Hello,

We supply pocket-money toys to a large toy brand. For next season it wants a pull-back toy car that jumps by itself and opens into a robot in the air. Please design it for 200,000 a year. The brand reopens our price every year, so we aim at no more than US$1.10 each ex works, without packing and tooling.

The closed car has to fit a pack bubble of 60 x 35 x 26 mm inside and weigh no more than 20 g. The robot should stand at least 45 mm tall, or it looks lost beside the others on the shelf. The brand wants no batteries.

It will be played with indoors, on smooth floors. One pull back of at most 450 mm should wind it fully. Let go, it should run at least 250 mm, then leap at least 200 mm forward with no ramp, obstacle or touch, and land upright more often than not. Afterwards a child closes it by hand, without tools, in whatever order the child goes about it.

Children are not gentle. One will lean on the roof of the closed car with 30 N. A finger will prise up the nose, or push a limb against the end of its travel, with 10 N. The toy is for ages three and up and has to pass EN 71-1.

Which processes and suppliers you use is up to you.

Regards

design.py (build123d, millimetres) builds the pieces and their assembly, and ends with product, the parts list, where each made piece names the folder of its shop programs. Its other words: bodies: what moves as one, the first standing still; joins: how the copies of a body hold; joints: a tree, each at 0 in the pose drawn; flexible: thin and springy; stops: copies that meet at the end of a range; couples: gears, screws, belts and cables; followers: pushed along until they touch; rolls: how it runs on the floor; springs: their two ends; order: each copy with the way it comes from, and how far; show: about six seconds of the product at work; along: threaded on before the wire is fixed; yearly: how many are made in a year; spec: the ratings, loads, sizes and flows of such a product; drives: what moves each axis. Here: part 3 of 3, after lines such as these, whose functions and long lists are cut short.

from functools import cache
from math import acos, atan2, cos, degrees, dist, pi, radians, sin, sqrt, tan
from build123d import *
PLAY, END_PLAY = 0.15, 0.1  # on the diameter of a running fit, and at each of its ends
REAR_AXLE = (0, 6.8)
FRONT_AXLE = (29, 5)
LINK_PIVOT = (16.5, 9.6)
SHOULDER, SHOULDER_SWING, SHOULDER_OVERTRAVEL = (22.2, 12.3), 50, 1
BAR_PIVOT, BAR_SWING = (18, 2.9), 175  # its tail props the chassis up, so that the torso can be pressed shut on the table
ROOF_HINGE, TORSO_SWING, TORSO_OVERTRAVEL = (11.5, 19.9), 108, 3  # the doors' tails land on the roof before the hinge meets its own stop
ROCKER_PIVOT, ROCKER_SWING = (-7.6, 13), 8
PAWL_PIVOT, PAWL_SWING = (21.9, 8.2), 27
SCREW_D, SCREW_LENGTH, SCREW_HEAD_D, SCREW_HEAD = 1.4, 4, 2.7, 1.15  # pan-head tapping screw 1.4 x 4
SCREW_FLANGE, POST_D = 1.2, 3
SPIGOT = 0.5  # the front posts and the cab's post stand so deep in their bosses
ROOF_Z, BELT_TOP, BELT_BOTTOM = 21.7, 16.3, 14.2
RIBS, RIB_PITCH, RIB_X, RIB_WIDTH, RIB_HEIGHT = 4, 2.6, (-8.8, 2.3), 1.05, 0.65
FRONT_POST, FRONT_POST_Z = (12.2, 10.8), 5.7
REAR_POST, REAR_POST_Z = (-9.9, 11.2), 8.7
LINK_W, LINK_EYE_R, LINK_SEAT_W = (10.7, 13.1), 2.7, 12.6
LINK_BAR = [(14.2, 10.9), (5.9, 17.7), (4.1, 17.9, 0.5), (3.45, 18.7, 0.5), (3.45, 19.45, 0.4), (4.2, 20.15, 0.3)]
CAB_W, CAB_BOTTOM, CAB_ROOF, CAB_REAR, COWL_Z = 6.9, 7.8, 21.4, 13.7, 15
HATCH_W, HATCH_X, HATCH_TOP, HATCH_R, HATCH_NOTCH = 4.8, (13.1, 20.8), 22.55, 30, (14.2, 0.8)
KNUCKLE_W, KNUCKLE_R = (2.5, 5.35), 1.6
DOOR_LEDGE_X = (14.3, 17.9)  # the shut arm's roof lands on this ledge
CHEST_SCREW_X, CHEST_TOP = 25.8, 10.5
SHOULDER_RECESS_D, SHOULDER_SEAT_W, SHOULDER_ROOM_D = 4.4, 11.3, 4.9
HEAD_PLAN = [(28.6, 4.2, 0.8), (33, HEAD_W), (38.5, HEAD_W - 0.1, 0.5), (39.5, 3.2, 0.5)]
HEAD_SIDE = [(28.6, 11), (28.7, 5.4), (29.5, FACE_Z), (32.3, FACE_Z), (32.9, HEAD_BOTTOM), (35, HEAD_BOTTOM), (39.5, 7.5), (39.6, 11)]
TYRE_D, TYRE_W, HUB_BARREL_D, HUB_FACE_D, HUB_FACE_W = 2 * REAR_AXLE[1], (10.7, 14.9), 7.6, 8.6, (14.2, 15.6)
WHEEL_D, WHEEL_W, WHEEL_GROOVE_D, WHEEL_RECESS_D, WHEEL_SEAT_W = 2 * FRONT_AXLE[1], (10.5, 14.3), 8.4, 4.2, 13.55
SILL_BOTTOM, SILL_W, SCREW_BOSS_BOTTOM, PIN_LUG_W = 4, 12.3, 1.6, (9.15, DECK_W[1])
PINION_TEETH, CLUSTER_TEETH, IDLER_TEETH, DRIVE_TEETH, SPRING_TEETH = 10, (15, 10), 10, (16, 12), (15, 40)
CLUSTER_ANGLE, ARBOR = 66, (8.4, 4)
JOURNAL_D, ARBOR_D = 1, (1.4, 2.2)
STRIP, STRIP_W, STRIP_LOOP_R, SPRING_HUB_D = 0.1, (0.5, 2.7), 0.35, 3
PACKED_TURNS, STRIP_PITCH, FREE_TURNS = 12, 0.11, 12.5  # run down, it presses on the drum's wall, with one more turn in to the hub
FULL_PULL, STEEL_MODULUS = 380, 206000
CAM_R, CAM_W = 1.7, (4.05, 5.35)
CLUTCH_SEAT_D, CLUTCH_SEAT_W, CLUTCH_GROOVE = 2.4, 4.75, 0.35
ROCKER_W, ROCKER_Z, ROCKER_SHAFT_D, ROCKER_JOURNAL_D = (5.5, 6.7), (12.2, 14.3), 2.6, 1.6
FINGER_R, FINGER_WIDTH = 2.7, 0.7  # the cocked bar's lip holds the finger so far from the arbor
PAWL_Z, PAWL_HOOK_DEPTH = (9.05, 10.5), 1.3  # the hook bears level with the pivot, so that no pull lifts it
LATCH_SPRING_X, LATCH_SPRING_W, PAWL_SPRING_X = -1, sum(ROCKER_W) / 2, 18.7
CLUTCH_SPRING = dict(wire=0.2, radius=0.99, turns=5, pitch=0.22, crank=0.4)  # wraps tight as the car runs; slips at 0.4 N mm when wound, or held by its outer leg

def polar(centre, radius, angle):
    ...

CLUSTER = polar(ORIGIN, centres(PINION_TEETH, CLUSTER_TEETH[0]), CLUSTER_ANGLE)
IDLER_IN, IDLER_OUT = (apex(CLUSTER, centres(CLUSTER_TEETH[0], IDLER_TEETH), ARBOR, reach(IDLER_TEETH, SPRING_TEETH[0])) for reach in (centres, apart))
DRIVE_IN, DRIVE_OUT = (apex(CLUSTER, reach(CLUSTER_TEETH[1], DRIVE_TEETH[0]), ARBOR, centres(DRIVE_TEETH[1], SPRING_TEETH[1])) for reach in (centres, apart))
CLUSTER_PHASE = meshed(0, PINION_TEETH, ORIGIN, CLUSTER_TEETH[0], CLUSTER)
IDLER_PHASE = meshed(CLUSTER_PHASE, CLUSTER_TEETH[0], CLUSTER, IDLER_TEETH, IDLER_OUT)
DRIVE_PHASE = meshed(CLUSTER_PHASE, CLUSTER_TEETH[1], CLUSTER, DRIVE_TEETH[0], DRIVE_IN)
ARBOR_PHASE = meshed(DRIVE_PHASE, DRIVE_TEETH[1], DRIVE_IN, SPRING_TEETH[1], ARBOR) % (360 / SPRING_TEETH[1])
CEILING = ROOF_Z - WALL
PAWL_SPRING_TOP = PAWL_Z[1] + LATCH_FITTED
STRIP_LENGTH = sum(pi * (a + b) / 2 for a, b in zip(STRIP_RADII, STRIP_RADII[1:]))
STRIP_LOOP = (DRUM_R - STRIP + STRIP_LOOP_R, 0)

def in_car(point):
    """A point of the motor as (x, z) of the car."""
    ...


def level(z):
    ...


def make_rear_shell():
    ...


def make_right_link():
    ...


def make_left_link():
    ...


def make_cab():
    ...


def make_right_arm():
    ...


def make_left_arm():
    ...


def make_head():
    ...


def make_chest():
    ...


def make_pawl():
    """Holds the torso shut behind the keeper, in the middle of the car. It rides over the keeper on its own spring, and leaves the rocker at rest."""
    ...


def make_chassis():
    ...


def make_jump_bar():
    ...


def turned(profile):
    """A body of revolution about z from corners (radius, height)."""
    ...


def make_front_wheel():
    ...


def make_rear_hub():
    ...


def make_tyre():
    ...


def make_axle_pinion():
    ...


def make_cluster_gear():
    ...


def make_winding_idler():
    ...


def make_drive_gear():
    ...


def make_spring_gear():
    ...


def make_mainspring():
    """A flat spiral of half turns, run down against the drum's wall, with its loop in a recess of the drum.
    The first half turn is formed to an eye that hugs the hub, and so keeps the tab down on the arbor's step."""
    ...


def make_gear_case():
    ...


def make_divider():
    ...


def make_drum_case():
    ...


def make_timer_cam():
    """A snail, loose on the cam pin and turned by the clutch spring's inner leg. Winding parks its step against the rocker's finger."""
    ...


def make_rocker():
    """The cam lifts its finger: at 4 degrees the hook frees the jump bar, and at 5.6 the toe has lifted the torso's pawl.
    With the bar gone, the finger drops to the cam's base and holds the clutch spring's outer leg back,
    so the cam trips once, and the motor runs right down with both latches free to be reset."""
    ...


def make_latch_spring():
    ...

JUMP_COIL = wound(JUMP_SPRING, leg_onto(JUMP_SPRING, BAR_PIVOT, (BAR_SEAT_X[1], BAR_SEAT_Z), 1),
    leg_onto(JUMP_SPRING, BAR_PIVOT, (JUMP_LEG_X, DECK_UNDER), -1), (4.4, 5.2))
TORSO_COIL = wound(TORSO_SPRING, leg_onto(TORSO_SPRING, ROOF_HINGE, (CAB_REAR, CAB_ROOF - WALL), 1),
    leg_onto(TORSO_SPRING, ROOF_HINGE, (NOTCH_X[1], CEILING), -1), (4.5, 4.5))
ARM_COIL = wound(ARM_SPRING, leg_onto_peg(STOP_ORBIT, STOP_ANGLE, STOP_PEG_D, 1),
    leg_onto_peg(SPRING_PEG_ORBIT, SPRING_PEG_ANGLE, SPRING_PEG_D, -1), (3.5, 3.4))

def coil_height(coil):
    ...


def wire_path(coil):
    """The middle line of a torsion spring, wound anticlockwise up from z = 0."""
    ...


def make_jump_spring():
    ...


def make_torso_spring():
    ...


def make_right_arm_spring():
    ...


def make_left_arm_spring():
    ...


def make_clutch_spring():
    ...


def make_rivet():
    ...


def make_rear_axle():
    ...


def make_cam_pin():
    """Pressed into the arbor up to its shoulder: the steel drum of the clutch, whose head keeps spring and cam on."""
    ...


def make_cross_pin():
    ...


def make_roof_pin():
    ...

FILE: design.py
@cache
def make_screw():
    r, head = SCREW_D / 2, SCREW_HEAD_D / 2
    with BuildPart() as screw:
        add(turned([(0, -SCREW_LENGTH), (0.15, -SCREW_LENGTH), (r, 1.1 - SCREW_LENGTH), (r, 0), (head, 0), (head, 0.65), (0.95, SCREW_HEAD), (0, SCREW_HEAD)]))
        with BuildSketch(level(SCREW_HEAD)):
            Rectangle(1.5, 0.35)
            Rectangle(0.35, 1.5)
        extrude(amount=-0.6, mode=Mode.SUBTRACT)
    return screw.part


def on_axis(centre, w=0, turn=0, way=1):
    """The place of a round piece whose z points out to the right (way = 1) or to the left."""
    return Pos(centre[0], -way * w, centre[1]) * Rot(way * 90, 0, 0) * Rot(0, 0, turn)


SIDES = (1, -1)
RIVET_SEATS = [(LINK_PIVOT, LINK_SEAT_W), (SHOULDER, SHOULDER_SEAT_W), (FRONT_AXLE, WHEEL_SEAT_W)]
SCREW_PLACES = [*[Pos(x, -way * w, z - SCREW_FLANGE) for (x, w), z in ((FRONT_POST, FRONT_POST_Z - SPIGOT), (REAR_POST, REAR_POST_Z)) for way in SIDES],
    Pos(CHEST_SCREW_X, 0, CHEST_TOP - SPIGOT - SCREW_FLANGE)]
JUMP_COIL_PLACE = on_axis(BAR_PIVOT, -coil_height(JUMP_COIL) / 2)
TORSO_COIL_PLACE = on_axis(ROOF_HINGE, -coil_height(TORSO_COIL) / 2)
ARM_COIL_W = CAB_W + 0.35

if __name__ == "__main__":
    assembly = Compound(children=[
        Location() * make_rear_shell(),  # Rear shell-1
        Location() * make_chassis(),  # Chassis-1
        Location() * make_cab(),  # Cab-1
        Location() * make_chest(),  # Chest-1
        Location() * make_head(),  # Head-1
        Location() * make_right_arm(),  # Right arm-1
        Location() * make_left_arm(),  # Left arm-1
        Location() * make_right_link(),  # Right link-1
        Location() * make_left_link(),  # Left link-1
        Location() * make_jump_bar(),  # Jump bar-1
        Location() * make_rocker(),  # Rocker-1
        Location() * make_pawl(),  # Pawl-1
        *[on_axis(FRONT_AXLE, way=way) * make_front_wheel() for way in SIDES],  # Front wheel
        *[on_axis(REAR_AXLE, way=way) * make_rear_hub() for way in SIDES],  # Rear hub
        *[on_axis(REAR_AXLE, way=way) * make_tyre() for way in SIDES],  # Tyre
        on_axis(REAR_AXLE) * make_rear_axle(),  # Rear axle-1
        on_axis(REAR_AXLE) * make_gear_case(),  # Gear case-1
        on_axis(REAR_AXLE) * make_divider(),  # Divider-1
        on_axis(REAR_AXLE) * make_drum_case(),  # Drum case-1
        on_axis(REAR_AXLE) * make_axle_pinion(),  # Axle pinion-1
        on_axis(in_car(CLUSTER), turn=CLUSTER_PHASE) * make_cluster_gear(),  # Cluster gear-1
        on_axis(in_car(IDLER_OUT), turn=IDLER_PHASE) * make_winding_idler(),  # Winding idler-1
        on_axis(in_car(DRIVE_IN), turn=DRIVE_PHASE) * make_drive_gear(),  # Drive gear-1
        on_axis(in_car(ARBOR), turn=ARBOR_PHASE) * make_spring_gear(),  # Spring gear-1
        on_axis(in_car(ARBOR), turn=ARBOR_PHASE) * make_mainspring(),  # Mainspring-1
        on_axis(in_car(ARBOR)) * make_cam_pin(),  # Cam pin-1
        on_axis(in_car(ARBOR)) * make_timer_cam(),  # Timer cam-1
        on_axis(in_car(ARBOR), CLUTCH_SEAT_W + CLUTCH_SPRING["wire"] / 2) * make_clutch_spring(),  # Clutch spring-1
        Pos(LATCH_SPRING_X, -LATCH_SPRING_W, ROCKER_Z[1]) * make_latch_spring(),  # Latch spring-1
        Pos(PAWL_SPRING_X, 0, PAWL_Z[1]) * make_latch_spring(),  # Latch spring-2
        JUMP_COIL_PLACE * make_jump_spring(),  # Jump spring-1
        TORSO_COIL_PLACE * make_torso_spring(),  # Torso spring-1
        on_axis(SHOULDER, ARM_COIL_W) * make_right_arm_spring(),  # Right arm spring-1
        on_axis(SHOULDER, -ARM_COIL_W) * make_left_arm_spring(),  # Left arm spring-1
        on_axis(BAR_PIVOT, -PIN_LUG_W[1]) * make_cross_pin(),  # Cross pin-1
        on_axis(ROOF_HINGE) * make_roof_pin(),  # Roof pin-1
        *[on_axis(centre, w + END_PLAY, way=way) * make_rivet() for centre, w in RIVET_SEATS for way in SIDES],  # Rivet
        *[place * Rot(180, 0, 0) * make_screw() for place in SCREW_PLACES],  # Screw
    ])


def point(centre, w=0):
    return [centre[0], -w, centre[1]]


def hinge(name, on, centre, w=0, axis=(0, -1, 0), **more):
    return {"name": name, "type": "hinge", "on": on, "moves": name, "at": point(centre, w), "axis": list(axis), **more}


def leg_tips(copy, place, coil, first, second, hand=1):
    path = wire_path(coil)
    ends = [list((place * Pos(end.X, end.Y, hand * end.Z)).position) for end in (path @ 0, path @ 1)]
    return {"copy": copy, "from": [first, ends[0]], "to": [second, ends[1]]}


def put(copies, way, travel=15):
    return {"put": copies.split(", "), "from": way, "travel": travel}


BLUE, BLACK, WHITE = "#0a4a9c plastic", "#1d1819 plastic", "#f0eee6 plastic"
PIECES = [
    ("ABS", BLUE, ["Rear shell", "Cab", "Chest", "Right arm", "Left arm", "Right link", "Left link"]),
    ("ABS", "#b9b9be paint", ["Head"]),
    ("ABS", BLACK, ["Chassis", "Front wheel", "Rear hub", "Gear case", "Divider", "Drum case"]),
    ("acetal (POM)", BLACK, ["Jump bar", "Rocker", "Pawl"]),
    ("acetal (POM)", WHITE, ["Cluster gear", "Spring gear"]),
    ("PA6", WHITE, ["Axle pinion", "Winding idler", "Drive gear", "Timer cam"]),
    ("TPE", "black rubber", ["Tyre"]),
    ("cold-heading steel C10C", "nickel", ["Rivet", "Roof pin", "Cam pin"]),
    ("steel C45", "nickel", ["Rear axle", "Cross pin"]),
    ("spring steel", "spring steel", ["Latch spring", "Clutch spring", "Jump spring", "Torso spring", "Right arm spring", "Left arm spring"]),
]
RIGHT, LEFT, ABOVE, BELOW, AHEAD = [0, -1, 0], [0, 1, 0], [0, 0, 1], [0, 0, -1], [1, 0, 0]
HANDS = [("right", "Right", 1, 1, RIGHT), ("left", "Left", 2, -1, LEFT)]
TRIPPED, CLUTCH_OPEN = 350, 412  # the cam's angle with both latches lifted, and where the dropped finger meets the clutch spring's leg
RELEASED = {"timer cam": TRIPPED, "rocker": 7.1, "pawl": 23}
ROCKER_DROP = degrees((FINGER_R - CAM_R) / (in_car(ARBOR)[0] - ROCKER_PIVOT[0]))
HEELS_FREE = 25  # the torso's angle from which the heels have left their guides
GEARING = PINION_TEETH * CLUSTER_TEETH[1] * DRIVE_TEETH[1] / (CLUSTER_TEETH[0] * DRIVE_TEETH[0] * SPRING_TEETH[1])
WOUND_TURNS = PACKED_TURNS + 1 + FULL_PULL / (pi * TYRE_D) * PINION_TEETH / SPRING_TEETH[0]
STRIP_RATE = 2 * pi * STEEL_MODULUS * (STRIP_W[1] - STRIP_W[0]) * STRIP**3 / (12 * STRIP_LENGTH)  # N mm a turn
WOUND_TORQUE = STRIP_RATE * (WOUND_TURNS - FREE_TURNS) / 1000  # N m after a full pull
EFFICIENCY = 0.68  # of the greased coils, three meshes and their journals
AXLE_TORQUE = WOUND_TORQUE * GEARING * EFFICIENCY
AXLE_SPEED = 11000  # degrees a second at the jump, which is 1.3 m/s
HAND, FINGER_PUSH = 30, 10  # N of a child leaning on the roof, and prising the nose up or pushing a limb against its stop
PULL = 720

product = {
    "name": "Jumping transformer car",
    "yearly": 200000,
    "pieces": {
        **{name: {"folder": name.lower().replace(" ", "_"), "material": material, "finish": finish} for material, finish, names in PIECES for name in names},
        "Mainspring": {"bought": f"flat spiral mainspring {STRIP} x {STRIP_W[1] - STRIP_W[0]:.1f} x {STRIP_LENGTH:.0f}, {FREE_TURNS} free turns, with a formed inner eye",
                       "material": "spring steel", "finish": "spring steel", "flexible": True},
        "Screw": {"bought": "TAPPING 1.4x4"},
    },
    "bodies": {
        "frame": ["Chassis-1", "Rear shell-1"],
        "rear axle": ["Rear axle-1", "Axle pinion-1", "Rear hub-1", "Rear hub-2", "Tyre-1", "Tyre-2"],
        "cluster gear": ["Cluster gear-1"],
        "winding idler": ["Winding idler-1"],
        "drive gear": ["Drive gear-1"],
        "spring gear": ["Spring gear-1", "Cam pin-1"],
        "timer cam": ["Timer cam-1", "Clutch spring-1"],
        "rocker": ["Rocker-1"],
        "pawl": ["Pawl-1"],
        "jump bar": ["Jump bar-1"],
        "torso": ["Cab-1", "Chest-1", "Head-1", "Screw-5", "Rivet-3", "Rivet-4", "Right arm spring-1", "Left arm spring-1"],
        **{f"{hand} arm": [f"{Hand} arm-1", f"Rivet-{k + 4}"] for hand, Hand, k, _, _ in HANDS},
        **{f"{hand} wheel": [f"Front wheel-{k}"] for hand, _, k, _, _ in HANDS},
    },
    "joins": [
        ["Gear case-1", "Drum case-1", "glue"],  # solvent cement on the pegs, as for the head
        ["Divider-1", "Drum case-1", "glue"],
        ["Drum case-1", "Chassis-1", "snap"],
        ["Axle pinion-1", "Rear axle-1", "press"],
        ["Cam pin-1", "Spring gear-1", "press"],
        ["Cross pin-1", "Chassis-1", "press"],
        ["Roof pin-1", "Rear shell-1", "press"],
        ["Head-1", "Cab-1", "glue"],
        *[join for _, Hand, k, _, _ in HANDS for join in (
            [f"{Hand} link-1", "Rear shell-1", "glue"],  # laid back, on the shell's pad
            [f"Rear hub-{k}", "Rear axle-1", "press"],
            [f"Tyre-{k}", f"Rear hub-{k}", "press"],  # stretched over the hub's bead
            [f"Rivet-{k}", "Rear shell-1", "press"], [f"Rivet-{k + 2}", "Cab-1", "press"], [f"Rivet-{k + 4}", f"{Hand} arm-1", "press"])],
    ],
    "joints": [
        hinge("rear axle", "frame", REAR_AXLE, axis=LEFT),
        hinge("cluster gear", "frame", in_car(CLUSTER), -3, LEFT),
        hinge("winding idler", "frame", in_car(IDLER_OUT), -4, LEFT),  # it also slides in its oblong holes, into the spring gear when winding
        hinge("drive gear", "frame", in_car(DRIVE_IN), -1, LEFT),  # it also slides in its oblong holes, out of the cluster when winding or coasting
        hinge("spring gear", "frame", in_car(ARBOR), axis=LEFT),
        # The clutch drives the cam forward only, and slips while the rocker's finger holds its outer leg
        hinge("timer cam", "spring gear", in_car(ARBOR), sum(CAM_W) / 2, holds_by=["Clutch spring-1", "Cam pin-1"]),
        hinge("rocker", "frame", ROCKER_PIVOT, range=[-ROCKER_DROP, ROCKER_SWING]),
        hinge("jump bar", "frame", BAR_PIVOT, range=[0, BAR_SWING], after=RELEASED, holds_by=["Jump bar-1", "Rocker-1"], lifted=True),
        hinge("torso", "frame", ROOF_HINGE, range=[0, TORSO_SWING + TORSO_OVERTRAVEL], after=RELEASED, holds_by=["Pawl-1", "Chassis-1"]),
        hinge("pawl", "torso", PAWL_PIVOT, axis=LEFT, range=[0, PAWL_SWING]),
        *[joint for hand, Hand, _, way, _ in HANDS for joint in (
            # An arm opens and folds with the torso's first degrees, as its heel runs along the guide
            hinge(f"{hand} arm", "torso", SHOULDER, way * 10, LEFT, range=[-SHOULDER_OVERTRAVEL, SHOULDER_SWING], after={**RELEASED, "torso": HEELS_FREE},
                  holds_by=[f"{Hand} arm-1", "Rear shell-1"]),
            hinge(f"{hand} wheel", f"{hand} arm", FRONT_AXLE, way * 12, LEFT))],
    ],
    # No supply, cables or boards: the hand winds the motor and cocks the springs.
    # The drive is clockwork: peak is its torque fully wound, rated half wound
    "drives": [{"joint": "rear axle", "by": ["Drum case-1", "Spring gear-1"], "rated": round(AXLE_TORQUE / 2, 5), "peak": round(AXLE_TORQUE, 5),
                "speed": AXLE_SPEED}],
    "stops": [
        {"joint": "pawl", "at": 0, "between": ["Pawl-1", "Chest-1"]},
        {"joint": "jump bar", "at": BAR_SWING, "between": ["Jump bar-1", "Chassis-1"]},
        {"joint": "torso", "at": TORSO_SWING + TORSO_OVERTRAVEL, "between": ["Cab-1", "Rear shell-1"]},
        *[{"joint": f"{hand} arm", "at": at, "between": [f"{Hand} arm-1", "Cab-1"]} for hand, Hand, *_ in HANDS for at in (-SHOULDER_OVERTRAVEL, SHOULDER_SWING)],
    ],
    "couples": [  # the train as it drives; winding goes through the idler, five times as fast
        {"follows": "cluster gear", "drive": "rear axle", "ratio": -PINION_TEETH / CLUSTER_TEETH[0], "between": ["Cluster gear-1", "Axle pinion-1"]},
        {"follows": "winding idler", "drive": "cluster gear", "ratio": -CLUSTER_TEETH[0] / IDLER_TEETH, "between": ["Winding idler-1", "Cluster gear-1"]},
        {"follows": "drive gear", "drive": "cluster gear", "ratio": -CLUSTER_TEETH[1] / DRIVE_TEETH[0], "between": ["Drive gear-1", "Cluster gear-1"]},
        {"follows": "spring gear", "drive": "drive gear", "ratio": -DRIVE_TEETH[1] / SPRING_TEETH[1], "between": ["Spring gear-1", "Drive gear-1"]},
    ],
    "followers": [{"joint": "rocker", "between": ["Rocker-1", "Timer cam-1", "Jump bar-1"], "toward": -1},
                  {"joint": "pawl", "between": ["Pawl-1", "Rocker-1", "Chassis-1"], "toward": -1}],
    "rolls": {"along": AHEAD, "wheels": [["rear axle", "Tyre-1"], ["right wheel", "Front wheel-1"], ["left wheel", "Front wheel-2"]], "driven_by": "rear axle"},
    "springs": [
        {"copy": "Latch spring-1", "from": ["frame", point((LATCH_SPRING_X, CEILING), LATCH_SPRING_W)],
         "to": ["rocker", point((LATCH_SPRING_X, ROCKER_Z[1]), LATCH_SPRING_W)]},
        {"copy": "Latch spring-2", "from": ["torso", point((PAWL_SPRING_X, PAWL_SPRING_TOP))], "to": ["pawl", point((PAWL_SPRING_X, PAWL_Z[1]))]},
        {"copy": "Mainspring-1", "from": ["frame", point(polar(in_car(ARBOR), STRIP_LOOP[0] + STRIP_LOOP_R - STRIP / 2, ARBOR_PHASE), sum(STRIP_W) / 2)],
         "to": ["spring gear", point(polar(in_car(ARBOR), ARBOR_D[1] / 2 + 0.1, ARBOR_PHASE), sum(STRIP_W) / 2)]},
        leg_tips("Jump spring-1", JUMP_COIL_PLACE, JUMP_COIL, "jump bar", "frame"),
        leg_tips("Torso spring-1", TORSO_COIL_PLACE, TORSO_COIL, "torso", "frame"),
        *[leg_tips(f"{Hand} arm spring-1", on_axis(SHOULDER, way * ARM_COIL_W), ARM_COIL, "torso", f"{hand} arm", way) for hand, Hand, _, way, _ in HANDS],
    ],
    "order": [
        put("Chassis-1", ABOVE),
        {"group": "motor", "steps": [
            put("Drum case-1", RIGHT),
            put("Mainspring-1", LEFT),  # pushed out of a winder's barrel into the drum
            *[put(f"{name}-1", LEFT, 20) for name in ("Spring gear", "Divider", "Drive gear")],
            {"group": "axle", "steps": [put("Rear axle-1", RIGHT), put("Axle pinion-1", LEFT)]},
            put("@axle", LEFT, 25),
            *[put(f"{name}-1", LEFT, 20) for name in ("Cluster gear", "Winding idler", "Gear case")],
            {"group": "timer", "steps": [put("Cam pin-1", RIGHT), put("Clutch spring-1", LEFT), put("Timer cam-1", LEFT)]},
            put("@timer", RIGHT),
        ]},
        put("@motor", ABOVE, 20),
        put("Rocker-1", ABOVE),
        put("Latch spring-1", ABOVE),
        {"group": "body", "steps": [
            put("Rear shell-1", ABOVE),
            *[step for _, Hand, k, _, out in HANDS for step in (put(f"{Hand} link-1", out), put(f"Rivet-{k}", out))],
            {"group": "torso", "steps": [
                put("Chest-1", ABOVE), put("Pawl-1", ABOVE), put("Latch spring-2", ABOVE),
                {"group": "cab", "steps": [put("Cab-1", ABOVE), put("Head-1", BELOW)]},
                put("@cab", ABOVE, 20),
                put("Screw-5", BELOW),
            ]},
            # Roof, arms and bar are pinned in a jig with their hinges open, where the springs are at most 45 degrees from free
            put("@torso", AHEAD, 25),
            {"put": ["Torso spring-1"], "path": [[0, 0, -3], [-3, 0, 0], [0, 0, -17]]},
            put("Roof pin-1", RIGHT, 22),
            *[step for hand, Hand, k, _, out in HANDS for step in (
                {"group": f"{hand} arm", "steps": [put(f"{Hand} arm-1", out), put(f"Front wheel-{k}", out), put(f"Rivet-{k + 4}", out)]},
                put(f"{Hand} arm spring-1", out),
                put(f"@{hand} arm", out),  # its long peg picks up the spring's slack leg before the stop peg enters
                put(f"Rivet-{k + 2}", out))],
        ]},
        put("@body", ABOVE, 25),
        put("Screw-1, Screw-2, Screw-3, Screw-4", BELOW),
        put("Jump spring-1", BELOW, 8),
        {"put": ["Jump bar-1"], "path": [[-0.7, 0, 0], [0, 0, -10]]},
        put("Cross pin-1", LEFT, 28),
        *[step for hand, _, k, _, out in HANDS for step in (
            {"group": f"{hand} rear wheel", "steps": [put(f"Rear hub-{k}", out), put(f"Tyre-{k}", LEFT if out is RIGHT else RIGHT)]},
            put(f"@{hand} rear wheel", out))],
    ],
    "show": [
        {"move": {"rear axle": -PULL, "timer cam": PULL * GEARING}, "seconds": 1},
        {"move": {"rear axle": TRIPPED / GEARING - PULL}, "seconds": 1.6},
        {"move": {"jump bar": BAR_SWING}, "seconds": 0.6},
        {"move": {"torso": 2 * HEELS_FREE, "right arm": SHOULDER_SWING, "left arm": SHOULDER_SWING}, "seconds": 0.7},
        {"move": {"torso": TORSO_SWING}, "seconds": 0.5},
        {"move": {"rear axle": CLUTCH_OPEN / GEARING - PULL}, "seconds": 0.5},
        {"move": {"rear axle": CLUTCH_OPEN / GEARING, "timer cam": 0}, "seconds": 0.7},  # the robot rolls on, with the clutch slipping
    ],
    "spec": {
        "size": [53, 31, 23],
        "grams": 16,
        "loads": [{"on": "Rear shell-1", "newtons": HAND, "way": BELOW, "at": point((RIB_X[1], ROOF_Z))},
                  {"on": "Cab-1", "newtons": HAND, "way": BELOW, "at": point((DOOR_LEDGE_X[0], HATCH_TOP), KNUCKLE_W[0])},
                  {"on": "Head-1", "newtons": FINGER_PUSH, "way": ABOVE, "at": point(HEAD_SIDE[6], HEAD_PLAN[-1][1] - 0.5)},
                  {"on": "Right link-1", "newtons": FINGER_PUSH, "way": ABOVE, "at": point(LINK_BAR[-1], sum(LINK_W) / 2)},
                  *[{"joint": joint, "newtons": FINGER_PUSH} for joint in ("torso", "right arm", "jump bar")]],
    },
}
